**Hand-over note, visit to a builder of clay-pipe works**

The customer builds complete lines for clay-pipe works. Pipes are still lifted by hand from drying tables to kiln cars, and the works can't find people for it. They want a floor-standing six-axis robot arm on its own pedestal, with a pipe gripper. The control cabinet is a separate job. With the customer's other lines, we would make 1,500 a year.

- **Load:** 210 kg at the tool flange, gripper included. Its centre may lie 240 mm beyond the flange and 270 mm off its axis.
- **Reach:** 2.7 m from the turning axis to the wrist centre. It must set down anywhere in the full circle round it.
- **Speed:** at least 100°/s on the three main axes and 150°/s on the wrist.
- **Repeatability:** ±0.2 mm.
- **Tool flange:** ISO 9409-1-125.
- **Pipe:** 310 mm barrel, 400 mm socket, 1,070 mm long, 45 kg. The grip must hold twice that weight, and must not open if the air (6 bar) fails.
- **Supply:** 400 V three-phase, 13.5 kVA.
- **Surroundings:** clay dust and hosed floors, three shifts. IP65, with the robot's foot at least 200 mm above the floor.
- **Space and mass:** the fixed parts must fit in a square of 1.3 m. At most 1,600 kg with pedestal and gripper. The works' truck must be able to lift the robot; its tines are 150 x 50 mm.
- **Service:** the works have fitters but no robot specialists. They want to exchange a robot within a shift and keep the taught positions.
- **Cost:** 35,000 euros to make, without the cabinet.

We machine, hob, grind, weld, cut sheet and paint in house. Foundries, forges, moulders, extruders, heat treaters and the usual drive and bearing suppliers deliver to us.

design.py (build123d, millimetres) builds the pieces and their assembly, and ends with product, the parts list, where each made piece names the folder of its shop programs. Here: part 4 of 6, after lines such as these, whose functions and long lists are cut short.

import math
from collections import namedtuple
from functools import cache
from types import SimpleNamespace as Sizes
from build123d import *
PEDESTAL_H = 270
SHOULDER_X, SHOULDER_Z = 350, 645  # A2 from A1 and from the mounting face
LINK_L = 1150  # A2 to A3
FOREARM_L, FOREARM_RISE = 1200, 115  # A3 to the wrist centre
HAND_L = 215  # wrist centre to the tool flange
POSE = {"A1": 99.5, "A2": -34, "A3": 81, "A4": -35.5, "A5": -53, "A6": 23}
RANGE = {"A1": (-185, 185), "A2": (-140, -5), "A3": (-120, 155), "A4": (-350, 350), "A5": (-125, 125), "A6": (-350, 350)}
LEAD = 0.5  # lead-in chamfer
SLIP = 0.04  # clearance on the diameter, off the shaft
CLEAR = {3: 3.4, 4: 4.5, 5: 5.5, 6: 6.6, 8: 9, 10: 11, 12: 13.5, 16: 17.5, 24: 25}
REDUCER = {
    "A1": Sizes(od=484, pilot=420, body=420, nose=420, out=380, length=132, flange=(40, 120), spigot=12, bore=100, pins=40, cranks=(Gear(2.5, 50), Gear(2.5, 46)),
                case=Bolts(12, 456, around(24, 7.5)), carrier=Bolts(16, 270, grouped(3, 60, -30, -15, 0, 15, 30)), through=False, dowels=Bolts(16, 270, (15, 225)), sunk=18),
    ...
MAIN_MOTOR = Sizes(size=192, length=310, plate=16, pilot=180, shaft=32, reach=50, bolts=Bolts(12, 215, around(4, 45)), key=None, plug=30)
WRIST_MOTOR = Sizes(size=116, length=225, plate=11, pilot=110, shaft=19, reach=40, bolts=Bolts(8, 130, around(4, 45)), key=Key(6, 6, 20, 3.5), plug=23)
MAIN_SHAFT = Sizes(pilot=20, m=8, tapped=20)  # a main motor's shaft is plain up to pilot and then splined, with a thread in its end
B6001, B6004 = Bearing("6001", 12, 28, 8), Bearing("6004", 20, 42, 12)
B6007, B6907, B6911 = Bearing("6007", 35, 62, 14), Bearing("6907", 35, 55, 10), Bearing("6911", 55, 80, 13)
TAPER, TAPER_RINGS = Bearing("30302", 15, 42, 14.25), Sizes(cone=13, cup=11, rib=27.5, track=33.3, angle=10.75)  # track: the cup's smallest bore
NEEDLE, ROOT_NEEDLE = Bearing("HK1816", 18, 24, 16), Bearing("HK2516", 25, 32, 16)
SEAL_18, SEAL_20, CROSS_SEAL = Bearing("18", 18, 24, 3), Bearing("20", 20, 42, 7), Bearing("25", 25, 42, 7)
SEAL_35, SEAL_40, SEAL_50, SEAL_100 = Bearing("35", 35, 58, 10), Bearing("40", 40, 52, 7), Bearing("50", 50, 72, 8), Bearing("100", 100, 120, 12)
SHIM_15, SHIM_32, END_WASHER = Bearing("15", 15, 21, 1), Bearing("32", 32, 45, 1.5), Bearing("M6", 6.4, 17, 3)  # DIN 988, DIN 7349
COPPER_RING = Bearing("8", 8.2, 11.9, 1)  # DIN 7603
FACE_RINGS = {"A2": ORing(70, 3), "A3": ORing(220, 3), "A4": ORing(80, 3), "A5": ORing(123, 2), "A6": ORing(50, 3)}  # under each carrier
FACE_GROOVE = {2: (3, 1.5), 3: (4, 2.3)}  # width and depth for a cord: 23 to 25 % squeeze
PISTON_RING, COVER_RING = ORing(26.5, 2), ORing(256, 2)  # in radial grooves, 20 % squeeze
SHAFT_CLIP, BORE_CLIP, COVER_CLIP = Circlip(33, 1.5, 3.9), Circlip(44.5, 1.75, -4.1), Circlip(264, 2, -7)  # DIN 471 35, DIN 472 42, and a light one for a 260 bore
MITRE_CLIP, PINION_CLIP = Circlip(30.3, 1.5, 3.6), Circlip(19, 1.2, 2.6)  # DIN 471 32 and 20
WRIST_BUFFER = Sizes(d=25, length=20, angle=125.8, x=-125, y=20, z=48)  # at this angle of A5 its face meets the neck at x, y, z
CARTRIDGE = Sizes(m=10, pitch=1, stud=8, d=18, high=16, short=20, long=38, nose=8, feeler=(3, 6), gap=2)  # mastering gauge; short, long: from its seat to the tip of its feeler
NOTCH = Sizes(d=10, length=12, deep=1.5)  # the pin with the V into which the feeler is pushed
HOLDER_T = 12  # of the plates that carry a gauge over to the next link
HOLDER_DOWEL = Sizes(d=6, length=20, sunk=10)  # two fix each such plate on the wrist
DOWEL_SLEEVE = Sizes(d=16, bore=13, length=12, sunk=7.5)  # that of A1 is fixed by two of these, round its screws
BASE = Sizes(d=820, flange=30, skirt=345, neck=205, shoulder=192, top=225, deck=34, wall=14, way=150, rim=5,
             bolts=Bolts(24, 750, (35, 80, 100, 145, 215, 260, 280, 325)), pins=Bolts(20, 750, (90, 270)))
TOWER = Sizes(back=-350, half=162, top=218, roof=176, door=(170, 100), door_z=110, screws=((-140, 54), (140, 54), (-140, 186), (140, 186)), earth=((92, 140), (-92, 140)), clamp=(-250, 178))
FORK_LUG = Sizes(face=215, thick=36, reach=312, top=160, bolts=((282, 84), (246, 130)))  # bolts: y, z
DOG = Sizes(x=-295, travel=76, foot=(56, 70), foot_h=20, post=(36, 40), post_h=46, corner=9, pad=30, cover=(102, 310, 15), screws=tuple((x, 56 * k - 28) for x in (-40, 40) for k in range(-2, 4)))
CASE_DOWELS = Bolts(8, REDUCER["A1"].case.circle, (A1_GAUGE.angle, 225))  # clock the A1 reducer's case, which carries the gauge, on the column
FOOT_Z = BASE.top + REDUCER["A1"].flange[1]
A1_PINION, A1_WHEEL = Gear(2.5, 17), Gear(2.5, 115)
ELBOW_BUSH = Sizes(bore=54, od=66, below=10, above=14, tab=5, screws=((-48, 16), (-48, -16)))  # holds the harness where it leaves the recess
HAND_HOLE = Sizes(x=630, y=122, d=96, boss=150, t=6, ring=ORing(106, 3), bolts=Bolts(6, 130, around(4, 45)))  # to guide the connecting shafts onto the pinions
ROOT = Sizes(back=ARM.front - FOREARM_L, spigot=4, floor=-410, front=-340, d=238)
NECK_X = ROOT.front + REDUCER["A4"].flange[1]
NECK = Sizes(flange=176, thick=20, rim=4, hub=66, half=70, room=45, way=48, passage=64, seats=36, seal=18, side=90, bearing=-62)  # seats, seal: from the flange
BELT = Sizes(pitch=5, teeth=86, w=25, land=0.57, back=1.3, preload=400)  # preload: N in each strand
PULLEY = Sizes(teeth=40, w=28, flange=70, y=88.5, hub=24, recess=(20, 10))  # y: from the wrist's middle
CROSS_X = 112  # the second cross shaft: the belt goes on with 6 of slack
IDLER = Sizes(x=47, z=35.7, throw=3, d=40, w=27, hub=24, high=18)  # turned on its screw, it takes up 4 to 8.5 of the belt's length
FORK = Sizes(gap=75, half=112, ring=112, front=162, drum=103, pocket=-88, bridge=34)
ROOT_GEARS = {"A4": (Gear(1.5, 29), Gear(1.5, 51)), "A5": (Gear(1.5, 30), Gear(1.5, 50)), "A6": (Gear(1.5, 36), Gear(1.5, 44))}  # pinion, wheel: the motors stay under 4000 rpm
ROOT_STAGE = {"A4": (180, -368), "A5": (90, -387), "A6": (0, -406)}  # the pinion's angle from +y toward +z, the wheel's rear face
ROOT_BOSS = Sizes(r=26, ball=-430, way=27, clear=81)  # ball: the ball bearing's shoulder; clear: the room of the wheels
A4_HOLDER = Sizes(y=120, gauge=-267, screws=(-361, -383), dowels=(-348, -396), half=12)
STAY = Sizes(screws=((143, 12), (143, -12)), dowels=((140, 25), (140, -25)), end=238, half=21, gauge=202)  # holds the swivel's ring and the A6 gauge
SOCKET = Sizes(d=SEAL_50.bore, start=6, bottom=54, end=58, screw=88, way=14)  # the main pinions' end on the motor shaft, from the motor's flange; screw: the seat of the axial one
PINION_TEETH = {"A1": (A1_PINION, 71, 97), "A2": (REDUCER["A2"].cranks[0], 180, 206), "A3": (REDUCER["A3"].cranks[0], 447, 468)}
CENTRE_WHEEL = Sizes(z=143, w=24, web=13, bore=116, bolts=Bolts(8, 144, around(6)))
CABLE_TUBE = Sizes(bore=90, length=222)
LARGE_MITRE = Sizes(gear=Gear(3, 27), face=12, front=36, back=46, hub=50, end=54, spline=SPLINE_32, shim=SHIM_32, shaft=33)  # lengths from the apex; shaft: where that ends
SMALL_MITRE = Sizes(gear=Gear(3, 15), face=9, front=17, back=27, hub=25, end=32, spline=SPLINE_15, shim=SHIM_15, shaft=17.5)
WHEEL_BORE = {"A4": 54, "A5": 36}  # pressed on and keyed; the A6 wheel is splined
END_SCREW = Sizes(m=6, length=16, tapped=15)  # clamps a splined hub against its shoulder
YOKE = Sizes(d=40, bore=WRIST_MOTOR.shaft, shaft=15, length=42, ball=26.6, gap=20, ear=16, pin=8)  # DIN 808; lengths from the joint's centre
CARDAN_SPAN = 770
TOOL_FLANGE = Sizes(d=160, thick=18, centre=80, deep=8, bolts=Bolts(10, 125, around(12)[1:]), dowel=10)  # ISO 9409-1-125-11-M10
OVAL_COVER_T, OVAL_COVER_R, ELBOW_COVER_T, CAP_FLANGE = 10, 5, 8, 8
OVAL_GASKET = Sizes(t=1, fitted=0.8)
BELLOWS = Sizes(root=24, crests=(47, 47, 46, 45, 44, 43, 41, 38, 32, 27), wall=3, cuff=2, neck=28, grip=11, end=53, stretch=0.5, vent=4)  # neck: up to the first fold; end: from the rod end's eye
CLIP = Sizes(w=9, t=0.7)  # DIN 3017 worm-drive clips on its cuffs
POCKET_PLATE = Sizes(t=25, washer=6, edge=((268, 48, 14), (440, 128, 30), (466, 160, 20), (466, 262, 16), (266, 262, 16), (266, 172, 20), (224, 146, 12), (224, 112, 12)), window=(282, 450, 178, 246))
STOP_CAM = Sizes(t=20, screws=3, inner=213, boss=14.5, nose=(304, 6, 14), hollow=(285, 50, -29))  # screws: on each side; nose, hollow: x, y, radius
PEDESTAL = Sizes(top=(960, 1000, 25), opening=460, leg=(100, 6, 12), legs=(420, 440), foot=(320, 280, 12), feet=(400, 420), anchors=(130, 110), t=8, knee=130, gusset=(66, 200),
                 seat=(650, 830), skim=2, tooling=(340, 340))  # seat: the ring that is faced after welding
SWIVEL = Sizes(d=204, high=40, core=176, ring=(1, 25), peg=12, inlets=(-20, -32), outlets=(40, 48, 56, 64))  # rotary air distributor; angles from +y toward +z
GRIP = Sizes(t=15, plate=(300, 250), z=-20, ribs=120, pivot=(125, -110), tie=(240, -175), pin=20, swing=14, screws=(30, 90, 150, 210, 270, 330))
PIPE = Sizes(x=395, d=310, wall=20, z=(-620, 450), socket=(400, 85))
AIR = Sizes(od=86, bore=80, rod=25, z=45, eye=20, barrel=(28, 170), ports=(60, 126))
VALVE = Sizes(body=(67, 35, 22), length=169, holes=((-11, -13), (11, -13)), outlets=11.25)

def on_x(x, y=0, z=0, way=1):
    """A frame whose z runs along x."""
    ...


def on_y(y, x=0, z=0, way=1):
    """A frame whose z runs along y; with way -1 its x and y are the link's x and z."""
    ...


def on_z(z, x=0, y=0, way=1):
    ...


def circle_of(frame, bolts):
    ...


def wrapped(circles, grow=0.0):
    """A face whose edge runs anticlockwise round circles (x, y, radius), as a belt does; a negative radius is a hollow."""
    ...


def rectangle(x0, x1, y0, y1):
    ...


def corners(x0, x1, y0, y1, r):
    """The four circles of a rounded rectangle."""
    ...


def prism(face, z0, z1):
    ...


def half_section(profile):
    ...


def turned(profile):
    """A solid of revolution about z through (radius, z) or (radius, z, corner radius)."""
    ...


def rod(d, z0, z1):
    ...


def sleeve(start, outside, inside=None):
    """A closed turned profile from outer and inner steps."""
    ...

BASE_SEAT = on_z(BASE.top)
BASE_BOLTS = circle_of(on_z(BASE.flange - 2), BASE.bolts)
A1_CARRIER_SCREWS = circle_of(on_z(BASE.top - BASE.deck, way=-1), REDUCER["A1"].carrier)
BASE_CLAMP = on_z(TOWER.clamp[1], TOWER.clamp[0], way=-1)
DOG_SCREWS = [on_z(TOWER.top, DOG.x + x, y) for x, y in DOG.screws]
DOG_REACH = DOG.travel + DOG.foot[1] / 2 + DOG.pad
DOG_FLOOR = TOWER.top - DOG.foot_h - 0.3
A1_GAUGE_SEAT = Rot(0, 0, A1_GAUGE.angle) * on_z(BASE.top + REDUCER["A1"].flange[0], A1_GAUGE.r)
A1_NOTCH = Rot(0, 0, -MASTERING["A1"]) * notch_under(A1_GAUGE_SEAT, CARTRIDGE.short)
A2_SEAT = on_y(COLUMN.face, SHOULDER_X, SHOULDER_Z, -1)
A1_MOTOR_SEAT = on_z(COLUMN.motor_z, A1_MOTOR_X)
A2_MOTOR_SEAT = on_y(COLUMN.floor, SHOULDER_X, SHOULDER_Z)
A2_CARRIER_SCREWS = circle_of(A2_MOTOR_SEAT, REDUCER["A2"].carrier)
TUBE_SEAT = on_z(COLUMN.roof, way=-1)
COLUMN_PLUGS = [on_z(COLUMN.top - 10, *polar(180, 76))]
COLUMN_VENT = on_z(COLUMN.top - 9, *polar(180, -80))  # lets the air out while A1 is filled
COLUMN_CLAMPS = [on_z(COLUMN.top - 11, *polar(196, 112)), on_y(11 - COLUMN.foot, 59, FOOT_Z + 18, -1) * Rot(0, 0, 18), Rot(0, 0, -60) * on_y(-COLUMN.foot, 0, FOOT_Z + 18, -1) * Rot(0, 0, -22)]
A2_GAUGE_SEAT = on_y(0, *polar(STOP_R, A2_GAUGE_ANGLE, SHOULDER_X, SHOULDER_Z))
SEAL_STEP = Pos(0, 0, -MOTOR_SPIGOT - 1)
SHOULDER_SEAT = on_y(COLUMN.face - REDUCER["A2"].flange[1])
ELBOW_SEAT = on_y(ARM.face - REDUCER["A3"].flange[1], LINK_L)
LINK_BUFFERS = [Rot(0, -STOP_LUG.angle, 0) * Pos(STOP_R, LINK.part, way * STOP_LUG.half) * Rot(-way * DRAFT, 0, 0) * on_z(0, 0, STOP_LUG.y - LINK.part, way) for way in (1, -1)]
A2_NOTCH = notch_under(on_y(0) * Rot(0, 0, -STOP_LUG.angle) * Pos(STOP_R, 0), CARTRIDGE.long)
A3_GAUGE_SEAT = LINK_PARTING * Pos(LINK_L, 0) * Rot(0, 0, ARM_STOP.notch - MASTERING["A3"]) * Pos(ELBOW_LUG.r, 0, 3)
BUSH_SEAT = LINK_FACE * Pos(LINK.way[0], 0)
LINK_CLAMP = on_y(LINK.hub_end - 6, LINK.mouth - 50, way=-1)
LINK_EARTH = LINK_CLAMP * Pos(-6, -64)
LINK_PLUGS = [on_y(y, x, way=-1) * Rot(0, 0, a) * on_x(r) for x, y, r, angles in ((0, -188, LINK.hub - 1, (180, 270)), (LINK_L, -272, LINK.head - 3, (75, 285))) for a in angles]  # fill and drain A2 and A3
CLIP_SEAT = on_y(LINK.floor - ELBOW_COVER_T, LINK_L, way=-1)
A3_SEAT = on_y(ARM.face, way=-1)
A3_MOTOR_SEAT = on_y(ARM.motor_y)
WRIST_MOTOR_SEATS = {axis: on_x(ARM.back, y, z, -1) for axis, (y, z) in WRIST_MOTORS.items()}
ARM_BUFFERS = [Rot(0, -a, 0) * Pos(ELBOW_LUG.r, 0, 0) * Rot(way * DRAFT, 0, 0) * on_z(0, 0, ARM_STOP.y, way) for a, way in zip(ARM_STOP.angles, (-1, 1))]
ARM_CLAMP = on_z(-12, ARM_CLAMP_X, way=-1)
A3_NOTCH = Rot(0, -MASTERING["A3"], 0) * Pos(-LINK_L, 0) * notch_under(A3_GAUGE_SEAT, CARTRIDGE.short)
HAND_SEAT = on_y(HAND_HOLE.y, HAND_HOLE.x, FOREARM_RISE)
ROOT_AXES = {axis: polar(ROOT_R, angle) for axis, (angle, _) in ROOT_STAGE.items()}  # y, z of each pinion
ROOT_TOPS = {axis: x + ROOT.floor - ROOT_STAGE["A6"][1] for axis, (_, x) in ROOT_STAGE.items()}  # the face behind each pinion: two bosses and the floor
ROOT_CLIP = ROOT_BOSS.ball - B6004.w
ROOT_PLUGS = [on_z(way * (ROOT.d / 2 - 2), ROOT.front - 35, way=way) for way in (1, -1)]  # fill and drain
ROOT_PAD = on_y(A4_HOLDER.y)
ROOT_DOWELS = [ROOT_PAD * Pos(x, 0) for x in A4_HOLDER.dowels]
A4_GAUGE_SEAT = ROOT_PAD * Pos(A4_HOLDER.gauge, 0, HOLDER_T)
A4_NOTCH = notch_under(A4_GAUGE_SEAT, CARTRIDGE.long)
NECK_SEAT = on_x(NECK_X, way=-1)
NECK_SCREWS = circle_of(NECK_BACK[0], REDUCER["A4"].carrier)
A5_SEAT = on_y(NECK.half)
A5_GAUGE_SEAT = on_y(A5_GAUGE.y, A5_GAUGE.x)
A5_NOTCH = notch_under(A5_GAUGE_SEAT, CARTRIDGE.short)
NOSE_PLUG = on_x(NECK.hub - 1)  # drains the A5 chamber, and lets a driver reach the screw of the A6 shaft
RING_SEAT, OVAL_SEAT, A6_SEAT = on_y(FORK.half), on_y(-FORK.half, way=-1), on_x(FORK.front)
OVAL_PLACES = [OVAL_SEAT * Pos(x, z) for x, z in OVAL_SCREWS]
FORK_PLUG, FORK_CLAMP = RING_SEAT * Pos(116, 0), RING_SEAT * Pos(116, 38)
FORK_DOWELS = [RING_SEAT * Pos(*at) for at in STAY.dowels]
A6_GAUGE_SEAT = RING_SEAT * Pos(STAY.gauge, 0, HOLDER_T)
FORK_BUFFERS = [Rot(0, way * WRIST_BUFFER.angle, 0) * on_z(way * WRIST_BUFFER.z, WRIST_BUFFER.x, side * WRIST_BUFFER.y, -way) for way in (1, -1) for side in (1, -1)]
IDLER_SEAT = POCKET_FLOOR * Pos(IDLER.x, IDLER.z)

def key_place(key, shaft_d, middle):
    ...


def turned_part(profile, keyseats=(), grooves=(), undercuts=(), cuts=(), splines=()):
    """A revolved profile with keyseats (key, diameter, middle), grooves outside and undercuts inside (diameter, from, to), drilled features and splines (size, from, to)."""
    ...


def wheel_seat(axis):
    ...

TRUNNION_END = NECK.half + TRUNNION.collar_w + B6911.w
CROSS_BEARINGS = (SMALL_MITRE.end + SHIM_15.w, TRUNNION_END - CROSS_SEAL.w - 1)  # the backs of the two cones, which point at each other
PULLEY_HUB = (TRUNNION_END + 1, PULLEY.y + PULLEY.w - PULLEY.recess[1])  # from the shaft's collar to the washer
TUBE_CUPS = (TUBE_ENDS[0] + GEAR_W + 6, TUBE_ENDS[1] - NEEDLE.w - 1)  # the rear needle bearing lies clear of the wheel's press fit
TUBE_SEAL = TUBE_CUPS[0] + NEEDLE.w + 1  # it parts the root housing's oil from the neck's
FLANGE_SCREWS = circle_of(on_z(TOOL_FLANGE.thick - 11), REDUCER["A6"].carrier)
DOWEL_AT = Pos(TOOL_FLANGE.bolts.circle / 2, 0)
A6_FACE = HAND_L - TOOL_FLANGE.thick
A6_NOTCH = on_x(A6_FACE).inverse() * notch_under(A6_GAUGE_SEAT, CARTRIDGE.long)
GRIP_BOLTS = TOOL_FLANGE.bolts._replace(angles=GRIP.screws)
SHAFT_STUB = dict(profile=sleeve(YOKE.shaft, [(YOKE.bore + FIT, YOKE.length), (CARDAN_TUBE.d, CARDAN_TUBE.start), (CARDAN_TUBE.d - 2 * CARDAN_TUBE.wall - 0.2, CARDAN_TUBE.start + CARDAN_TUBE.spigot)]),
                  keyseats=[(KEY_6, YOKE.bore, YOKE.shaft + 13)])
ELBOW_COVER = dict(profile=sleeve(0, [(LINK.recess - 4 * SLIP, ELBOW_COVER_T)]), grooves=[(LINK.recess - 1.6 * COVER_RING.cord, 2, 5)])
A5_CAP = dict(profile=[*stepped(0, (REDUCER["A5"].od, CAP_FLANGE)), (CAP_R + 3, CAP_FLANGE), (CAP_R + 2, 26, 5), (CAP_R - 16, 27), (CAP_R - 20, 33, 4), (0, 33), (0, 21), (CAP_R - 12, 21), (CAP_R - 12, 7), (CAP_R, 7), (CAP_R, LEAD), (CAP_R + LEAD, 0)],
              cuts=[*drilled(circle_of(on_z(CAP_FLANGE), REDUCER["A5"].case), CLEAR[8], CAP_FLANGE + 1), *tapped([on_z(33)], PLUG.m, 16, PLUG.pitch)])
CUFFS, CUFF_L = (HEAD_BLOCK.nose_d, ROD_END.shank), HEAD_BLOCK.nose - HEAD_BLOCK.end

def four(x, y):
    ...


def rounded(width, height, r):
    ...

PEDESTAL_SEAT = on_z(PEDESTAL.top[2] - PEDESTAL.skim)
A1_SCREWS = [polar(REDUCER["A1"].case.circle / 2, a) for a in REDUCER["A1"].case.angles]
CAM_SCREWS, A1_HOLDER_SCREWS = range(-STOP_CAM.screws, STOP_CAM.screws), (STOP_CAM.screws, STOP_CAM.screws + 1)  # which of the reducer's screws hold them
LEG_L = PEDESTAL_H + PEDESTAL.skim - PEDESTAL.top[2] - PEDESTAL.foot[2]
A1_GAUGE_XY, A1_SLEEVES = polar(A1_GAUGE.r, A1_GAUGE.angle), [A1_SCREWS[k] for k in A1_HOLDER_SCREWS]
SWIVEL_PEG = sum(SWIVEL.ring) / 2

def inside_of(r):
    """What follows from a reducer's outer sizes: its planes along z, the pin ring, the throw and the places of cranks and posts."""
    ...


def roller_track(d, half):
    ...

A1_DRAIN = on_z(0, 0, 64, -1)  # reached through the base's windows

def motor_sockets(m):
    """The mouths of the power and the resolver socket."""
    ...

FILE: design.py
def make_bellows(length):
    """Its folds, and the cuff that is stretched onto the rod end's shank. It breathes through a hole in its underside."""
    b, (nose, shank) = BELLOWS, (d / 2 for d in CUFFS)
    run = (length - b.neck - b.grip - 2) / len(b.crests) / 2
    folds = [(r, b.neck + (2 * k + n) * run) for k, crest in enumerate(b.crests) for n, r in ((1, crest), (2, b.root))]
    sides = [[(nose + cuff, CUFF_L), (nose + cuff, b.neck), *((r + wall, z) for r, z in folds), (shank + cuff, length - b.grip + max(cuff, 0) / 2), (shank + cuff, length)] for cuff, wall in ((-b.stretch, 0), (b.cuff, b.wall))]
    with BuildPart() as bellows:
        revolve(half_section(sides[0] + sides[1][::-1]), Axis.Z)
        add(on_y(0, 0, folds[0][1], -1) * rod(b.vent, nose + 6, 2 * nose), mode=Mode.SUBTRACT)
    return bellows.part


def make_hose_clip(d):
    """On a cuff over the diameter d."""
    r = d / 2 + BELLOWS.cuff - 0.2
    with BuildPart() as clip:
        add(rod(2 * (r + CLIP.t), 0, CLIP.w))
        add(on_x(0, r + 5, CLIP.w / 2) * turned(sleeve(-9, [(CLIP.w, 9), (7, 15)])))
        extrude(rectangle(-7, 7, 0, r + 3), CLIP.w)
        add(rod(2 * r, 0, CLIP.w), mode=Mode.SUBTRACT)
    return clip.part


AIR_SPAN = math.dist((GRIP.pivot[0], -GRIP.pivot[1]), GRIP.tie)
AIR_STROKE = (-6, 19)
AIR_PORTS = [Rot(turn, 0, 0) * on_x(x - 14, -AIR.od / 2 - 9) for x, turn in zip(AIR.ports, (16, -16))]


def add_eye(x):
    with Locations((x, 0)):
        add(rod(2 * GRIP.pin - 2, -AIR.eye / 2, AIR.eye / 2))
        add(rod(GRIP.pin + 0.06, -AIR.eye, AIR.eye), mode=Mode.SUBTRACT)


def make_air_barrel():
    (x0, x1), r, gland = AIR.barrel, AIR.od / 2, AIR.rod / 2 + 0.03
    with BuildPart() as barrel:
        add(on_x(0) * turned([(0, 12), (9, 12), (9, x0), (r, x0, 4), (r, x1, 4), (20, x1), (20, x1 + 16), (gland, x1 + 16), (gland, x1 - 34), (AIR.bore / 2, x1 - 34), (AIR.bore / 2, x0 + 48), (0, x0 + 48)]))
        add_eye(0)
        for port in AIR_PORTS:  # push-in elbows
            add([port * rod(13, 0, 21), port * Pos(0, 0, 14) * on_x(0) * rod(11, 0, 12)])
        # The check valve sits between the ports, and lets the air out of the rod's side only while the other side is fed.
        add(on_y(0, way=-1) * prism(wrapped(corners(AIR.ports[0] - 8, AIR.ports[1] + 8, -6, 6, 2)), r - 2, r + 18))
    return barrel.part


def make_air_rod():
    front, r = AIR.barrel[1] - 34 - AIR_STROKE[1], AIR.bore / 2 - 0.03
    back = AIR.barrel[0] + 48 - AIR_STROKE[0]
    with BuildPart() as piston:
        add(on_x(0) * turned([(0, back), (r, back), (r, front), (AIR.rod / 2, front), (AIR.rod / 2, AIR_SPAN - 40), (8, AIR_SPAN - 40), (8, AIR_SPAN - 12), (0, AIR_SPAN - 12)]))
        add_eye(AIR_SPAN)
    return piston.part


VALVE_PORTS = [on_y(VALVE.body[1] / 2 + 18, way * VALVE.outlets, VALVE.body[2] / 2) for way in (1, -1)]
VALVE_INLET = on_y(-VALVE.body[1] / 2 - 18, 0, VALVE.body[2] / 2, -1)


def make_valve():
    long, wide, high = VALVE.body
    with BuildPart() as valve:
        extrude(rounded(long, wide, 1), high)
        extrude(Pos(0, 0, 1) * rounded(VALVE.length, 29, 2), high - 1)
        add([port * rod(17, -19, 0) for port in (*VALVE_PORTS, VALVE_INLET)])
        with Locations(*VALVE.holes):
            Hole(2.15)
    return valve.part


SWIVEL_INLETS = [Rot(0, 0, a) * on_z(SWIVEL_PEG - 20, SWIVEL.d / 2 + 18, way=-1) for a in SWIVEL.inlets]
SWIVEL_OUTLETS = [Rot(0, 0, a) * on_x(SWIVEL.d / 2 + 16, 0, (SWIVEL.ring[1] + 1 + SWIVEL.high) / 2) for a in SWIVEL.outlets]


def make_swivel_core():
    """It lies between the tool flange (ISO 9409-1-125) and the gripper."""
    s = SWIVEL
    with BuildPart() as core:
        revolve(half_section(sleeve(2 - TOOL_FLANGE.deep, [(TOOL_FLANGE.centre - SLIP, 0), (s.core, s.ring[1] + 1), (s.d, s.high)])), Axis.Z)
        add(Pos(0, 0, SWIVEL_PEG) * turned(roller_track(s.core, 4)))
        add([at * rod(11, -18, 0) for at in SWIVEL_OUTLETS])
        add([DOWEL_AT * rod(TOOL_FLANGE.dowel + SLIP, 0, 12), *(at * rod(CLEAR[10], 0, s.high) for at in circle_of(Pos(), GRIP_BOLTS))], mode=Mode.SUBTRACT)
    return core.part


def make_swivel_ring():
    s = SWIVEL
    with BuildPart() as part:
        revolve(half_section(sleeve(s.ring[0], [(s.d, s.ring[1])], [(s.core + 0.06, s.ring[1])])), Axis.Z)
        add(Pos(0, 0, SWIVEL_PEG) * turned(roller_track(s.core, 4.05)), mode=Mode.SUBTRACT)
        add(on_x(0, 0, SWIVEL_PEG) * rod(s.peg, s.d / 2 - 2, FORK.half + HOLDER_T))
        for at in SWIVEL_INLETS:  # push-in elbows
            add([at * rod(17, -28, 0), at * on_x(0, 0, -20) * rod(15, -20, 0)])
    return part.part


def socket_elbow(m):
    """Where the cable leaves the angled plug."""
    return on_x(-1.5 * m, 0, 1.6 * m, -1)


def make_socket(m):
    """A panel socket on z = 0 with its angled plug."""
    with BuildPart() as socket:
        revolve(half_section(sleeve(-14, [(m, 0), (m + 14, 4), (m + 2, 12), (m + 10, 0.5 * m + 10), (m + 4, 2.2 * m)])), Axis.Z)
        add(socket_elbow(m) * turned(sleeve(-1.5 * m, [(m - 2, -0.4 * m), (m + 2, 0)])))
    return socket.part


def make_dowel(d, length):
    return turned_part([(0, 0), (0.4 * d, 0), (d / 2, d / 10), (d / 2, length - d / 10), (0.4 * d, length), (0, length)])


def make_stud(m, stud, *steps):
    """A round fitting on z = 0 with a threaded stud below it."""
    return turned_part(sleeve(-stud, [(m, 0), *steps]))


def make_gauge(reach):
    """With its cap off, the mastering tool is screwed on and pushes the feeler down into the notch."""
    c = CARTRIDGE
    return turned_part(sleeve(-reach, [(c.feeler[0], c.feeler[1] - reach), (c.nose, -c.stud), (c.m, 0), (c.d, 5), (c.d - 3, c.high)]))


def make_clay_pipe():
    r, (z0, z1), (d, high) = PIPE.d / 2, PIPE.z, PIPE.socket
    return turned_part([(r - PIPE.wall, z0), (r, z0), (r, z1 - high - 30, 15), (d / 2 - 6, z1 - high + 10, 20), (d / 2, z1, 6), (d / 2 - 26, z1, 4), (d / 2 - 30, z1 - high + 20, 6), (r - PIPE.wall, z1 - high + 16)])


BASE_AT = Pos(0, 0, PEDESTAL_H) * Rot(0, 0, 90)
COLUMN_AT = BASE_AT * Rot(0, 0, -POSE["A1"])
LINK_AT = COLUMN_AT * Pos(SHOULDER_X, 0, SHOULDER_Z) * Rot(0, POSE["A2"], 0)
ARM_AT = LINK_AT * Pos(LINK_L, 0, 0) * Rot(0, POSE["A3"], 0)
WRIST_AT = ARM_AT * Pos(FOREARM_L, 0, FOREARM_RISE)
NECK_AT = WRIST_AT * Rot(POSE["A4"], 0, 0)
FORK_AT = NECK_AT * Rot(0, POSE["A5"], 0)
TOOL_AT = FORK_AT * Rot(POSE["A6"], 0, 0) * Pos(HAND_L, 0, 0)
OVER = Rot(180, 0, 0)

# ================================================================ where each copy goes, what holds it, and in which order
PLACES, AT, BODY_OF, BODIES = {}, {}, {}, {"base": []}
JOINS, JOINTS, COUPLES, MOTORS = [], {}, [], {}
STEPS, SCREWS, O_RINGS = [[]], set(), {}


def up(z):
    return Pos(0, 0, z)


def point(frame, *xyz):
    return list((frame * Pos(*xyz)).position)


def way_of(frame, x=0, y=0, z=1):
    return list((frame * Pos(x, y, z)).position - frame.position)


def copy_of(piece, body, place, **held):
    """Places a copy; held names the kind of join and the copy or copies that it is joined to."""
    PLACES.setdefault(piece, []).append(place)
    name = f"{piece}-{len(PLACES[piece])}"
    AT[name], BODY_OF[name] = place, body
    BODIES.setdefault(body, []).append(name)
    JOINS.extend([name, other, kind] for kind, others in held.items() for other in ([others] if isinstance(others, str) else others))
    return name


def put(names, way=None, travel=0, **how):
    STEPS[-1].append({"put": list(names), **({"from": way, "travel": travel} if way and STEPS[-1] else {}), **how})


def fit(piece, body, place, travel=0, **held):
    """Places a copy and puts it in along its own z; a negative travel brings it from below."""
    name = copy_of(piece, body, place, **held)
    put([name], way_of(place, z=math.copysign(1, travel)), abs(travel))
    return name


def fit_all(piece, body, places, travel, **held):
    names = [copy_of(piece, body, place, **held) for place in places]
    put(names, way_of(places[0], z=math.copysign(1, travel)), abs(travel))
    return names


def screw(m, length, body, places, centre=None, sunk=0):
    """With a centre, each screw is first brought in from the side, toward that centre; sunk: how deep its seat lies."""
    SCREWS.add((m, length))
    if centre is None:
        return fit_all(f"Screw M{m}x{length}", body, places, sunk + length + 2)
    for at in places:
        put([copy_of(f"Screw M{m}x{length}", body, at)], path=[way_of(at, z=length + 2), list(at.position - centre.position)])


def fit_o_ring(size, body, place, shaft=None):
    """It is laid into a face groove along z, or stretched over a shaft into a radial one."""
    name = f"O-ring {size.bore}x{size.cord}"
    O_RINGS[name] = size
    if shaft:
        put([copy_of(name, body, place, press=shaft)], in_place="opened")
    else:
        fit(name, body, place * up(-FACE_GROOVE[size.cord][1] / 2), 12)

def fit_dowels(axis, link, seat):
    """They clock a reducer's carrier on its link, and share the torque with the screws."""
    r = REDUCER[axis]
    fit_all(f"Dowel {r.dowels.m}", BODY_OF[link], circle_of(AT[link] * seat * up(-r.sunk), r.dowels), r.sunk + 50, press=link)


def fit_notch(link, top):
    fit("Notch pin", BODY_OF[link], AT[link] * top, NOTCH.length, press=link)


def fit_gauge(kind, body, seat):
    fit(f"{kind} gauge", body, seat, CARTRIDGE.long + 2)


def aside():
    """What follows is built on the bench, until bring()."""
    STEPS.append([])


def bring(name, way=None, travel=0, **how):
    steps = STEPS.pop()
    STEPS[-1].append({"group": name, "steps": steps})
    put(["@" + name], way, travel, **how)


def joint(name, on, frame, moves=None, kind="hinge", **more):
    JOINTS[name] = {"name": name, "type": kind, "on": on, "moves": moves or name, "at": point(frame), "axis": way_of(frame), **more}


def sense(name, frame):
    return math.copysign(1, Vector(JOINTS[name]["axis"]).dot(Vector(way_of(frame))))


def couple(follower, driver, ratio, drive=None, **more):
    """ratio: turns of the follower for one of the driver, each about its own z."""
    follows, drive = BODY_OF[follower], drive or BODY_OF[driver]
    COUPLES.append({"follows": follows, "drive": drive, "ratio": ratio * sense(follows, AT[follower]) * sense(drive, AT[driver]), "between": [follower, driver], **more})


def in_mesh(frame, gear, mate, mate_gear):
    """The turn about its z that brings a gear at frame into mesh with the copy mate."""
    def pitches(a, b, teeth):
        toward = (a.inverse() * b * up(30)).position
        return math.degrees(math.atan2(toward.Y, toward.X)) * teeth / 360

    return Rot(0, 0, (pitches(frame, AT[mate], gear.teeth) + pitches(AT[mate], frame, mate_gear.teeth) - 0.5) % 1 * 360 / gear.teeth)


def bearing(b, place, shaft, travel, housing, slides=None):
    """Both rings go in together. housing: the copy and the body that take the outer ring; slides: the ring that has a sliding seat."""
    rings = [copy_of(f"Bearing {b.name} {part}", body, place, press=[] if part == slides else seat) for part, seat, body in (("inner", shaft, BODY_OF[shaft]), ("outer", *housing))]
    put(rings, way_of(place, z=math.copysign(1, travel)), abs(travel))


def reducer(axis, frame, case_body, carrier_body, carrier_turn):
    """Puts a reducer together; frame is its case's."""
    r, i, name = REDUCER[axis], inside_of(REDUCER[axis]), f"{axis} reducer"
    inner, crank_turn = frame * Rot(0, 0, carrier_turn), Rot(0, 0, -r.pins * carrier_turn % 360)
    case, carrier = copy_of(f"{name} case", case_body, frame), copy_of(f"{name} carrier", carrier_body, inner)
    parts = [case, carrier, copy_of(f"{name} seal", case_body, frame * up(i.start)), copy_of(f"{name} O-ring", case_body, frame * up(r.flange[1] + r.spigot / 2))]
    parts += [copy_of(f"{name} main bearing", case_body, frame * up(z)) for z in i.races]
    output, ratio = (case, r.pins) if JOINTS[axis]["moves"] == case_body else (carrier, -r.pins)  # a crank's turns against the carrier
    cranks, on = [], carrier_body if r.cranks else JOINTS[axis]["on"]
    for k, at in enumerate(i.cranks):
        cranks.append(copy_of(f"{name} crank", f"{axis} crank {k + 1}" if r.cranks else f"{axis} input", inner * Pos(*at) * crank_turn))
        joint(BODY_OF[cranks[-1]], on, AT[cranks[-1]] * up(i.z[5]))
    for k, side in enumerate((Pos(), OVER)):
        place = AT[cranks[0]] * Pos(0, i.throw * (2 * k - 1), (i.z[1 + 2 * k] + i.z[2 + 2 * k]) / 2)
        parts.append(copy_of(f"{name} disc", f"{axis} disc {k + 1}", place * crank_turn.inverse() * Pos(-i.cranks[0][0], 0) * side))
        joint(BODY_OF[parts[-1]], BODY_OF[cranks[0]], place)
        couple(parts[-1], output, ratio * (2 * k - 1), axis, unit=True)
    for crank in cranks:
        couple(crank, parts[-2], -(ratio + (on == case_body)) / ratio, unit=True)
    put(parts + cranks)
    return cranks[0]


def motor(axis, m, body, frame, rotor_at):
    """Puts a motor on the bench. Its rotor is a body of its own."""
    kind = "Main motor" if m is MAIN_MOTOR else "Wrist motor"
    parts = [copy_of(f"{kind} {part}", body, frame) for part in ("housing", "stator", "brake", "resolver")] + [copy_of(f"{kind} rotor", f"{axis} rotor", rotor_at)]
    joint(f"{axis} rotor", body, frame)
    put(parts)
    MOTORS[axis] = Sizes(sizes=m, kind=kind, body=body, frame=frame, stator=parts[1], rotor=parts[-1])
    return parts[-1]


def screw_motor(axis, length):
    unit = MOTORS[axis]
    screw(unit.sizes.bolts.m, length, unit.body, circle_of(unit.frame * up(-unit.sizes.plate) * OVER, unit.sizes.bolts))
    put([copy_of(f"{unit.kind} plug", unit.body, unit.frame * at) for at in motor_sockets(unit.sizes)], path=[way_of(unit.frame, z=14), way_of(unit.frame, 120, 0, 0)])


# The link and the place of each main motor, and the gear that its pinion drives
MAIN_DRIVES = {"A1": ("column", COLUMN_AT * A1_MOTOR_SEAT * Rot(0, 0, 90) * OVER, "Centre wheel-1", A1_WHEEL),
               "A2": ("column", COLUMN_AT * A2_MOTOR_SEAT * Rot(0, 0, 180) * OVER, "A2 reducer crank-1", REDUCER["A2"].cranks[1]),
               "A3": ("forearm", ARM_AT * A3_MOTOR_SEAT * OVER, "A3 reducer crank-1", REDUCER["A3"].cranks[1])}


def pinion_place(axis):
    (_, frame, *mate), side = MAIN_DRIVES[axis], OVER if axis == "A1" else Pos()
    return frame * side * in_mesh(frame * side, PINION_TEETH[axis][0], *mate) * side


def main_drive(axis):
    """The pinion of A3 is in the forearm already."""
    (body, frame, mate, mate_gear), (gear, _, length), turn, rotor = MAIN_DRIVES[axis], PINION_TEETH[axis], pinion_place(axis), f"{axis} rotor"
    aside()
    motor(axis, MAIN_MOTOR, body, frame, turn)
    if axis != "A3":
        fit(f"{axis} pinion", rotor, turn, MAIN_MOTOR.reach)
        fit("Copper ring", rotor, turn * up(SOCKET.screw), length - SOCKET.screw + 2)
        screw(MAIN_SHAFT.m, 55, rotor, [turn * up(SOCKET.screw + COPPER_RING.w)], sunk=length - SOCKET.screw)
    bring(f"{axis} motor", way_of(frame, z=-1), length + 130)
    screw_motor(axis, 35)
    couple(f"{axis} pinion-1", mate, mate_gear.teeth / gear.teeth * (1 if axis == "A1" else -1))


# A1, A2, A3 and A5 have buffers just past their ranges
CHAIN = {"A1": ("base", "column", COLUMN_AT * on_z(BASE.top + 60, way=-1)), "A2": ("column", "link arm", LINK_AT * SHOULDER_SEAT), "A3": ("link arm", "forearm", LINK_AT * ELBOW_SEAT),
         "A4": ("forearm", "neck", WRIST_AT * on_x(NECK_X - 30)), "A5": ("neck", "fork", NECK_AT * on_y(FORK.half)), "A6": ("fork", "flange", FORK_AT * on_x(A6_FACE - 25))}
for axis, (parent, child, frame) in CHAIN.items():
    joint(axis, parent, frame, child, range=[end - POSE[axis] for end in RANGE[axis]])


def build_pedestal():
    """Welded upside down on its top plate, by MAG fillet welds."""
    p = PEDESTAL
    top = fit("Pedestal top", "base", BASE_AT * PEDESTAL_SEAT.inverse())
    for (x, y), foot_at in zip(four(*p.legs), four(*p.feet)):
        leg = fit("Pedestal leg", "base", Pos(x, y, p.foot[2]), -60, weld=top)
        foot = fit("Pedestal foot", "base", Pos(*foot_at), -60, weld=leg)
        for out in (Vector(math.copysign(1, x), 0), Vector(0, math.copysign(1, y))):
            for piece, way, z, other in (("Knee brace", -1, p.foot[2] + LEG_L, top), ("Foot gusset", 1, p.foot[2], foot)):
                place = Plane(Vector(x, y, z) + out * way * p.leg[0] / 2, x_dir=out * way, z_dir=out.cross(Vector(0, 0, 1))).location * up(-p.t / 2)
                put([copy_of(piece, "base", place, weld=[leg, other])], list(out * way), 80)
    for piece, at in zip(("Round pin", "Flattened pin"), circle_of(BASE_AT, BASE.pins)):
        fit(piece, "base", at * Rot(0, 0, 90), 20, press=top)


def build_column():
    """The A1 reducer is screwed under the column before the two are set on the base."""
    r, seat = REDUCER["A1"], COLUMN_AT * BASE_SEAT
    column = fit("Column", "column", COLUMN_AT)
    fit("Seal 100", "column", COLUMN_AT * TUBE_SEAT * up(-SEAL_100.w), 80, press=column)
    fit_all(f"Dowel {CASE_DOWELS.m}", "column", circle_of(COLUMN_AT * up(FOOT_Z - 10), CASE_DOWELS), -30, press=column)
    aside()
    crank = reducer("A1", seat, "column", "base", POSE["A1"])
    sun_at = seat * in_mesh(seat, r.cranks[0], crank, r.cranks[1])
    sun = copy_of("A1 reducer sun", "A1 centre gear", sun_at)
    STEPS[-1][-1]["put"].append(sun)
    joint("A1 centre gear", "column", sun_at * up(90))
    couple(sun, crank, -r.cranks[1].teeth / r.cranks[0].teeth - 1 / r.pins, unit=True)
    fit("Cable tube", "base", BASE_AT * BASE_SEAT, 180, press="A1 reducer carrier-1")  # with sealant
    fit("Flush plug", "base", BASE_AT * BASE_SEAT * A1_DRAIN, 15)
    fit("Centre wheel", "A1 centre gear", sun_at * up(CENTRE_WHEEL.z), 120)
    screw(8, 25, "A1 centre gear", circle_of(sun_at * up(CENTRE_WHEEL.z + CENTRE_WHEEL.web), CENTRE_WHEEL.bolts))
    bring("A1 reducer", [0, 0, -1], 200)
    rim = COLUMN_AT * up(BASE.top + r.flange[0])
    under = [rim * on_z(0, *at, -1) for at in A1_SCREWS]
    screw(12, 100, "column", under[A1_HOLDER_SCREWS[-1] + 1:CAM_SCREWS[0]])
    fit_all("Dowel sleeve", "column", [rim * on_z(DOWEL_SLEEVE.sunk, *at, -1) for at in A1_SLEEVES], 50, press="A1 reducer case-1")
    for piece, t, length, places in (("Stop cam", STOP_CAM.t, 120, CAM_SCREWS), ("A1 gauge holder", HOLDER_T, 110, A1_HOLDER_SCREWS)):
        fit(piece, "column", rim * up(-t), -60)
        screw(12, length, "column", [under[k] * up(t) for k in places])
    fit("Tube guard", "base", BASE_AT * BASE_SEAT * up(CABLE_TUBE.length), 30, press="Cable tube-1")
    for at in (A1_MOTOR_SEAT, A2_MOTOR_SEAT):
        fit("Seal 50", "column", COLUMN_AT * at * SEAL_STEP * up(-2) * OVER, -30, press=column)
    fit_all("Oil plug", "column", [COLUMN_AT * at for at in COLUMN_PLUGS], 20)
    fit("Flush plug", "column", COLUMN_AT * COLUMN_VENT, 15)
    fit_o_ring(FACE_RINGS["A2"], "column", COLUMN_AT * A2_SEAT)
    fit_dowels("A2", column, A2_SEAT)
    for at in COLUMN_CLAMPS:
        fit("Harness clamp", "column", COLUMN_AT * at, 15)


def build_base():
    """The cam on the column drags the dog onto a buffer, so that A1 stops only after more than a full turn."""
    aside()
    base = fit("Base", "base", BASE_AT)
    fit_dowels("A1", base, BASE_SEAT)
    fit_notch(base, A1_NOTCH)
    dog_at = BASE_AT * on_z(DOG_FLOOR, DOG.x)
    fit_all("Dog buffer", "base", [dog_at * Pos(0, way * (DOG_REACH - DOG.pad / 2)) for way in (1, -1)], 30, glue=base)
    fit("Stop dog", "A1 dog", dog_at * up(0.05), 70)
    joint("A1 dog", "base", dog_at * on_y(0), kind="slide", range=[-DOG.travel, DOG.travel], holds_by="load")  # the stop cam pushes it along near the ends of A1
    fit("Dog cover", "base", BASE_AT * on_z(TOWER.top, DOG.x), 60)
    screw(10, 30, "base", [BASE_AT * at * up(DOG.cover[2]) for at in DOG_SCREWS])
    fit("Harness clamp", "base", BASE_AT * BASE_CLAMP, 15)
    aside()
    build_column()
    bring("rotating column", [0, 0, 1], 60)
    screw(16, 60, "base", [BASE_AT * at for at in A1_CARRIER_SCREWS])
    bring("base frame", [0, 0, 1], 60)
    for at in BASE_BOLTS:
        for piece, z in (("Base washer", 0), ("Base bolt", 4)):
            put([copy_of(piece, "base", BASE_AT * at * up(z))], path=[[0, 0, 65], way_of(BASE_AT, at.position.X, at.position.Y, 0)])
    for sx, sy in four(1, 1):
        seats = [BASE_AT * on_x(sx * FORK_LUG.face, sy * y, z, sx) for y, z in FORK_LUG.bolts]
        fit_all("Pocket washer", "base", seats, 20)
        place = Plane((sx * (FORK_LUG.face + POCKET_PLATE.washer + POCKET_PLATE.t / 2), 0, 0), x_dir=(0, sy, 0), z_dir=(sy, 0, 0)).location * up(-POCKET_PLATE.t / 2)
        put([copy_of("Fork pocket", "base", BASE_AT * place)], way_of(BASE_AT, 0, sy, 0), 150)
        screw(16, 50, "base", [at * up(POCKET_PLATE.washer + POCKET_PLATE.t) for at in seats])


def build_arm():
    aside()
    link = fit("Link arm", "link arm", LINK_AT)
    for axis, seat, carrier_body, turn, length in (("A2", SHOULDER_SEAT, "column", POSE["A2"], 50), ("A3", ELBOW_SEAT, "forearm", -POSE["A3"], 45)):
        r = REDUCER[axis]
        aside()
        reducer(axis, LINK_AT * seat * up(r.flange[1]) * OVER, "link arm", carrier_body, turn)
        bring(f"{axis} reducer", way_of(LINK_AT * seat), r.length)
        screw(r.case.m, length, "link arm", circle_of(LINK_AT * seat * up(r.flange[1] - r.flange[0]), r.case))
    for at in LINK_BUFFERS:
        fit("Stop buffer", "link arm", LINK_AT * at, 15)
    for at in LINK_PLUGS:
        fit("Flush plug", "link arm", LINK_AT * at, 15)
    fit_notch(link, A2_NOTCH)
    fit("Harness clamp", "link arm", LINK_AT * LINK_CLAMP, 15)
    fit("Earth terminal", "link arm", LINK_AT * LINK_EARTH, 20)
    screw(8, 12, "link arm", [LINK_AT * LINK_EARTH * up(1)])
    fit("Elbow bush", "link arm", LINK_AT * BUSH_SEAT, 30)
    screw(6, 16, "link arm", [LINK_AT * BUSH_SEAT * Pos(*at, ELBOW_BUSH.tab) for at in ELBOW_BUSH.screws])
    bring("link arm", way_of(COLUMN_AT * A2_SEAT), 200)
    screw(16, 60, "column", [COLUMN_AT * at for at in A2_CARRIER_SCREWS])
    aside()
    forearm = fit("Forearm", "forearm", ARM_AT)
    fit("Seal 40", "forearm", ARM_AT * A3_SEAT * up(-B6007.w - SEAL_40.w - 2), 40, press=forearm)
    pinion = fit("A3 pinion", "A3 rotor", pinion_place("A3"), -PINION_TEETH["A3"][2] - 10)
    bearing(B6007, ARM_AT * A3_SEAT * up(-B6007.w), pinion, 160, (forearm, "forearm"))  # the pinion stands on the press's table meanwhile
    fit_dowels("A3", forearm, A3_SEAT)
    fit_notch(forearm, A3_NOTCH)
    for at in ARM_BUFFERS:
        fit("Stop buffer", "forearm", ARM_AT * at, 15)
    fit("Harness clamp", "forearm", ARM_AT * ARM_CLAMP * Rot(0, 0, 90), 15)
    fit_o_ring(FACE_RINGS["A3"], "forearm", ARM_AT * A3_SEAT)
    bring("forearm", way_of(ARM_AT * A3_MOTOR_SEAT), 160)
    screw(16, 140, "forearm", circle_of(ARM_AT * A3_SEAT * up(inside_of(REDUCER["A3"]).z[6]), REDUCER["A3"].carrier))
    aside()
    cover = fit("Elbow cover", "link arm", LINK_AT * CLIP_SEAT * up(-ELBOW_COVER_T))
    fit_o_ring(COVER_RING, "link arm", AT[cover] * up(sum(ELBOW_COVER["grooves"][0][1:]) / 2), cover)
    bring("elbow cover", way_of(AT[cover]), 60)
    fit("Cover circlip", "link arm", LINK_AT * CLIP_SEAT, 60, snap=link)
    for axis in MAIN_DRIVES:
        main_drive(axis)
    fit_gauge("Short", "column", COLUMN_AT * A1_GAUGE_SEAT)
    fit_gauge("Long", "column", COLUMN_AT * A2_GAUGE_SEAT)
    fit_gauge("Short", "link arm", LINK_AT * A3_GAUGE_SEAT)


def fit_key(shaft, seat):
    fit(f"Key {seat[0].w}", BODY_OF[shaft], AT[shaft] * key_place(*seat), 8, press=shaft)


def fit_mitre(mitre, shaft, place, *way_in):
    """Slides a mitre gear onto its spline by hand, against the shim that sets its backlash. way_in: the move that brings each part in from the side."""
    def slide(piece, z, **held):
        name = copy_of(piece, BODY_OF[shaft], place * up(z), **held)
        put([name], path=[way_of(place, z=12 - mitre.end), *way_in])
        return name

    slide(f"Shim {mitre.shim.name}", mitre.end)
    if mitre is LARGE_MITRE:
        gear = slide("Large mitre gear", 0)
        slide("Mitre circlip", mitre.front - MITRE_CLIP.t, snap=shaft)
    else:
        gear = slide("Small mitre gear", 0)
        slide("End washer", mitre.front - END_WASHER.w)
        screw(END_SCREW.m, END_SCREW.length, BODY_OF[shaft], [place * up(mitre.front - END_WASHER.w) * OVER], sunk=(NECK.hub + mitre.front) * len(way_in))
    return gear


def wrist_trains():
    """The place of every shaft of the wrist, turned so that its gears mesh: worked back from the reducers to the pinions."""
    pins = {axis: REDUCER[axis].pins for axis in ROOT_STAGE}
    apex, at = FORK_AT * Pos(CROSS_X, 0, 0), {}

    def meshing(name, frame, gear, mate, mate_gear=None):
        AT[name] = at[name] = frame * in_mesh(frame, gear, mate, mate_gear or gear)

    AT["A4"] = at["A4"] = WRIST_AT * on_x(0) * Rot(0, 0, (1 - pins["A4"]) * POSE["A4"] % 360)
    AT["A5 in"] = at["A5 in"] = NECK_AT * on_y(0) * Rot(0, 0, pins["A5"] * POSE["A5"] % 360)
    AT["A6 in"] = at["A6 in"] = apex * on_x(0) * Rot(0, 0, (1 - pins["A6"]) * POSE["A6"] % 360)
    meshing("A5 mitre", NECK_AT * on_x(0, way=-1), LARGE_MITRE.gear, "A5 in")
    meshing("outer cross shaft", apex * on_y(0, way=-1), SMALL_MITRE.gear, "A6 in")
    AT["inner cross shaft"] = at["inner cross shaft"] = FORK_AT * apex.inverse() * at["outer cross shaft"]
    meshing("A6 mitre", NECK_AT * on_x(0, way=-1), SMALL_MITRE.gear, "inner cross shaft")
    for axis, (y, z) in ROOT_AXES.items():
        AT[axis] = at[axis] = at[f"{axis} mitre"] * OVER if axis != "A4" else at[axis]
        meshing(f"{axis} pinion", WRIST_AT * on_x(0, y, z), ROOT_GEARS[axis][0], axis, ROOT_GEARS[axis][1])
    return at


def build_root(at):
    """The three spur stages and the A4 reducer share the first of the wrist's three oil chambers."""
    root = fit("Root housing", "forearm", WRIST_AT)
    for axis in reversed(ROOT_STAGE):
        name, place = f"{axis} pinion", at[f"{axis} pinion"]
        joint(name, "forearm", place * up(ROOT_BOSS.ball))
        fit("Pinion needle bearing", "forearm", place * up(ROOT_TOPS[axis] - LEAD - ROOT_NEEDLE.w), 90, press=root)
        pinion = fit(name, name, place, 160)
        bearing(B6004, place * up(ROOT_CLIP), pinion, -60, (root, "forearm"))  # the pinion stands on the press's table meanwhile
        fit("Pinion circlip", name, place * up(ROOT_CLIP - PINION_CLIP.t), -50, snap=pinion)
        fit("Bore circlip", "forearm", place * up(ROOT_CLIP - BORE_CLIP.t), -50, snap=root)
        fit("Seal 20", "forearm", place * up(ROOT.back - ROOT.spigot + 1), -45, press=root)
        aside()
        if axis == "A4":
            shaft = reducer("A4", WRIST_AT * NECK_SEAT, "forearm", "neck", -POSE["A4"])
        else:
            shaft = fit({"A5": "A5 tube", "A6": "A6 shaft"}[axis], f"{axis} shaft", at[axis])
            joint(f"{axis} shaft", "neck", at[axis] * up(NECK.bearing))
        if axis == "A5":
            fit("Seal 18", "A5 shaft", at[axis] * up(TUBE_SEAL + SEAL_18.w) * OVER, 30, press=shaft)
            for z, travel in zip(TUBE_CUPS, (-45, 25)):
                fit("Needle bearing", "A5 shaft", at[axis] * up(z), travel, press=shaft)
            fit_key(shaft, wheel_seat(axis))
        wheel = fit(f"{axis} wheel", BODY_OF[shaft], at[axis] * up(ROOT_STAGE[axis][1]), -40, press=[shaft] * (axis in WHEEL_BORE))
        if axis == "A6":
            bearing(B6001, at[axis] * up(ROOT.floor - B6001.w), shaft, -15, (root, "forearm"))
        bring(f"{axis} input", AHEAD, 420)
        couple(pinion, wheel, -ROOT_GEARS[axis][1].teeth / ROOT_GEARS[axis][0].teeth)
    screw(10, 55, "forearm", WRIST_SCREWS[::4])
    bearing(B6007, at["A5"] * up(NECK_X), "A5 tube-1", 270, ("Neck-1", "neck"), "outer")
    fit("Shaft circlip", "A5 shaft", at["A5"] * up(NECK_X + B6007.w), 270, snap="A5 tube-1")
    for seat in ROOT_PLUGS:
        fit("Oil plug", "forearm", WRIST_AT * seat, 15)


def build_cross_shaft(name, place, body, housing):
    """Two tapered roller bearings, back to back, carry the overhung gear and pulley. The seal keeps their oil from the belt."""
    joint(name, body, place * up(NECK.half))
    aside()
    trunnion, shaft = fit("Trunnion", body, place, press=housing), copy_of("Cross shaft", name, place)
    bearing(TAPER, place * up(CROSS_BEARINGS[1]) * OVER, shaft, -40, (trunnion, body))
    fit(f"Seal {CROSS_SEAL.name}", body, place * up(TRUNNION_END) * OVER, -20, press=trunnion)
    put([shaft], way_of(place), 80)  # the cone rests on a sleeve meanwhile
    fit("Bearing spacer", name, place * up(CROSS_BEARINGS[0] + TAPER_RINGS.cone), -60)
    bearing(TAPER, place * up(CROSS_BEARINGS[0]), shaft, -40, (trunnion, body))
    gear = fit_mitre(SMALL_MITRE, shaft, place)
    bring(f"{body} trunnion", way_of(place), 110)
    return Sizes(trunnion=trunnion, shaft=shaft, gear=gear)


def build_belt(shafts):
    """The pulleys slide on with the belt slack round them. The idler is then turned against it until the free strand rings at the preload's note, and clamped."""
    aside()
    pulleys = [copy_of(f"{kind} pulley", BODY_OF[shaft], AT[shaft]) for kind, shaft in zip(("Flanged", "Plain"), shafts)]
    belt = copy_of("Timing belt", "fork", FORK_AT * on_y(-PULLEY.y - (PULLEY.w - BELT.w) / 2, way=-1))
    put(pulleys)
    put([belt], in_place="wound")
    bring("belt drive", way_of(FORK_AT * OVAL_SEAT), 40)
    for shaft in shafts:
        fit("End washer", BODY_OF[shaft], AT[shaft] * up(PULLEY_HUB[1]), 20)
        screw(END_SCREW.m, END_SCREW.length, BODY_OF[shaft], [AT[shaft] * up(PULLEY_HUB[1] + END_WASHER.w)], sunk=PULLEY.recess[1])
    idler_at = FORK_AT * IDLER_SEAT * Pos(IDLER.throw, 0)
    put([copy_of("Idler hub", "fork", idler_at), roller := copy_of("Idler roller", "idler", idler_at)], way_of(idler_at), 30)
    screw(8, 30, "fork", [FORK_AT * IDLER_SEAT * up(IDLER.high)])
    joint("idler", "fork", idler_at * up(IDLER.w / 2))
    COUPLES.append({"follows": BODY_OF[pulleys[0]], "drive": BODY_OF[pulleys[1]], "between": pulleys, "belt": belt})
    COUPLES.append({"follows": "idler", "drive": BODY_OF[pulleys[1]], "between": [roller, pulleys[1]], "belt": belt, "crossed": True})  # it runs on the belt's back
    fit("Cover gasket", "fork", FORK_AT * OVAL_SEAT, 20)
    fit("Oval cover", "fork", FORK_AT * OVAL_SEAT * up(OVAL_GASKET.fitted), 20)
    screw(5, 20, "fork", [FORK_AT * seat * up(OVAL_GASKET.fitted + OVAL_COVER_T) for seat in OVAL_PLACES])


AHEAD, WRIST_FLANGE = way_of(WRIST_AT, 1, 0, 0), WRIST_AT * on_x(NECK_X - REDUCER["A4"].flange[0])
WRIST_SCREWS = circle_of(WRIST_FLANGE, REDUCER["A4"].case)


def build_wrist():
    """The second oil chamber is the neck with the A5 reducer, the third the fork with the A6 reducer."""
    at, r5, r6 = wrist_trains(), REDUCER["A5"], REDUCER["A6"]
    aside()
    build_root(at)
    aside()
    neck = fit("Neck", "neck", NECK_AT)
    bearing(B6907, at["A5"] * up(NECK.bearing - B6907.w), "A5 tube-1", NECK_X, (neck, "neck"), "inner")
    fit("Seal 35", "neck", NECK_AT * NECK_SEAT * up(-NECK.seal - SEAL_35.w), 50, press=neck)
    for axis, seat, notch in (("A4", NECK_SEAT, A4_NOTCH), ("A5", A5_SEAT, A5_NOTCH)):
        fit_o_ring(FACE_RINGS[axis], "neck", NECK_AT * seat)
        fit_notch(neck, notch)
    fit_dowels("A4", neck, NECK_SEAT)
    bring("neck", AHEAD, 280)
    screw(10, 35, "neck", [NECK_AT * seat for seat in NECK_SCREWS], NECK_AT * on_x(NECK_X + NECK.thick))  # with an offset driver
    a5_gear, a6_gear = (fit_mitre(mitre, shaft, at[name], way_of(NECK_AT, 0, 130, 0)) for mitre, shaft, name in ((LARGE_MITRE, "A5 tube-1", "A5 mitre"), (SMALL_MITRE, "A6 shaft-1", "A6 mitre")))
    fit("Flush plug", "neck", NECK_AT * NOSE_PLUG, 15)
    aside()
    fork = fit("Fork", "fork", FORK_AT)
    for seat in FORK_BUFFERS:
        fit("Wrist buffer", "fork", FORK_AT * seat, WRIST_BUFFER.length + 2, press=fork)
    bring("fork", way_of(FORK_AT, 1, 0, 0), 220)
    fit_dowels("A5", neck, A5_SEAT)

    aside()
    eccentric = reducer("A5", FORK_AT * A5_SEAT, "fork", "neck", -POSE["A5"])
    couple(a5_gear, fit_mitre(LARGE_MITRE, eccentric, at["A5 in"]), -1)
    bring("A5 reducer", way_of(FORK_AT * A5_SEAT), 110)
    screw(8, 80, "neck", circle_of(NECK_AT * A5_SEAT * up(r5.length), r5.carrier))
    cap_at = FORK_AT * A5_SEAT * up(r5.flange[1])
    fit("A5 cap", "fork", cap_at, 30)
    screw(8, 40, "fork", circle_of(cap_at * up(CAP_FLANGE), r5.case))
    fit("Oil plug", "fork", cap_at * A5_CAP["cuts"][-1].at, 15)

    inner = build_cross_shaft("inner cross shaft", at["inner cross shaft"], "neck", neck)
    bearing(B6911, AT[inner.shaft] * up(TRUNNION_END - B6911.w), inner.trunnion, 50, (fork, "fork"))
    outer = build_cross_shaft("outer cross shaft", at["outer cross shaft"], "fork", fork)
    build_belt([inner.shaft, outer.shaft])

    aside()
    eccentric = reducer("A6", FORK_AT * on_x(A6_FACE, way=-1), "fork", "flange", -POSE["A6"])
    couple(outer.gear, fit_mitre(SMALL_MITRE, eccentric, at["A6 in"]), -1)
    couple(a6_gear, inner.gear, -1)
    bring("A6 reducer", way_of(FORK_AT * A6_SEAT), 60)
    screw(8, 30, "fork", circle_of(FORK_AT * on_x(A6_FACE - r6.flange[0]), r6.case))
    fit("Oil plug", "fork", FORK_AT * FORK_PLUG, 15)
    flange_at = TOOL_AT * on_x(-TOOL_FLANGE.thick)
    aside()
    flange = fit("Tool flange", "flange", flange_at)
    fit_o_ring(FACE_RINGS["A6"], "flange", flange_at * OVER)
    fit_dowels("A6", flange, OVER)
    fit_notch(flange, A6_NOTCH)
    bring("tool flange", way_of(flange_at), 20)
    screw(10, 20, "flange", [flange_at * seat for seat in FLANGE_SCREWS])
    bring("wrist", AHEAD, 60)
    screw(10, 170, "forearm", [head for k, head in enumerate(WRIST_SCREWS) if k % 4], WRIST_FLANGE)  # 2.5 diameters deep in the casting, whose temper is T6

    dowels = [fit_all(f"Dowel {HOLDER_DOWEL.d}", BODY_OF[link], [AT[link] * seat * up(-HOLDER_DOWEL.sunk) for seat in seats], 30, press=link) for link, seats in (("Root housing-1", ROOT_DOWELS), (fork, FORK_DOWELS))]
    fit("A4 gauge holder", "forearm", WRIST_AT * ROOT_PAD, 20, press=dowels[0])
    screw(6, 25, "forearm", [WRIST_AT * ROOT_PAD * Pos(x, 0, HOLDER_T) for x in A4_HOLDER.screws])
    fit("Swivel stay", "fork", FORK_AT * RING_SEAT, 60, press=dowels[1])
    screw(8, 25, "fork", [FORK_AT * RING_SEAT * Pos(*place, HOLDER_T) for place in STAY.screws])
    fit_gauge("Long", "forearm", WRIST_AT * A4_GAUGE_SEAT)
    fit_gauge("Short", "fork", FORK_AT * A5_GAUGE_SEAT)
    fit_gauge("Long", "fork", FORK_AT * A6_GAUGE_SEAT)
    return at

def build_wrist_motors(at):
    """Each motor goes in with its connecting shaft, whose front joint is guided onto the pinion's spline through the hand hole."""
    for axis, seat in WRIST_MOTOR_SEATS.items():
        frame, pinion_at = ARM_AT * seat * OVER * Rot(0, 0, -90), at[f"{axis} pinion"]
        rear = pinion_at * Pos((pinion_at.inverse() * frame * up(WRIST_MOTOR.reach + YOKE.shaft)).position)
        x, y, _ = (rear.inverse() * pinion_at).position
        lean, bearing_angle = math.degrees(math.asin(math.hypot(x, y) / CARDAN_SPAN)), math.degrees(math.atan2(y, x))
        bend = Rot(0, 0, bearing_angle) * Rot(0, lean, 0) * Rot(0, 0, 90 - bearing_angle)
        line, body = rear * bend, f"{axis} connecting shaft"
        front = line * up(CARDAN_SPAN) * bend.inverse()
        joint(body, "forearm", line)
        aside()
        rotor = motor(axis, WRIST_MOTOR, "forearm", frame, rear * up(-WRIST_MOTOR.reach - YOKE.shaft))
        aside()
        tube = fit("Connecting tube", body, line)
        stubs = [fit("Shaft stub", body, end, -30, weld=tube) for end in (line, line * up(CARDAN_SPAN) * OVER)]  # TIG, all round; their seats are then ground in line with the tube
        for stub in stubs:
            fit_key(stub, *SHAFT_STUB["keyseats"])
        first = [copy_of("Joint yoke", body, line, press=stubs[0]), copy_of("Joint cross yoke", f"{axis} rotor", rear * OVER, press=rotor)]
        second = [copy_of("Joint yoke", body, AT[stubs[1]], press=stubs[1]), copy_of("Joint sliding yoke", f"{axis} pinion", front)]
        put(first, way_of(line, z=-1), 35)
        put(second, way_of(line), 35)
        bring(body, way_of(frame), 35)
        bring(f"{axis} motor", path=[way_of(frame, z=-32), way_of(line, z=-CARDAN_SPAN - 90)])
        screw_motor(axis, 25)
        couple(*second, -1)  # each joint runs a little unevenly, and the two cancel
        couple(*first[::-1], -1)
    fit_o_ring(HAND_HOLE.ring, "forearm", ARM_AT * HAND_SEAT)
    fit("Hand cover", "forearm", ARM_AT * HAND_SEAT, 20)
    screw(HAND_HOLE.bolts.m, 16, "forearm", circle_of(ARM_AT * HAND_SEAT * up(HAND_HOLE.t), HAND_HOLE.bolts))
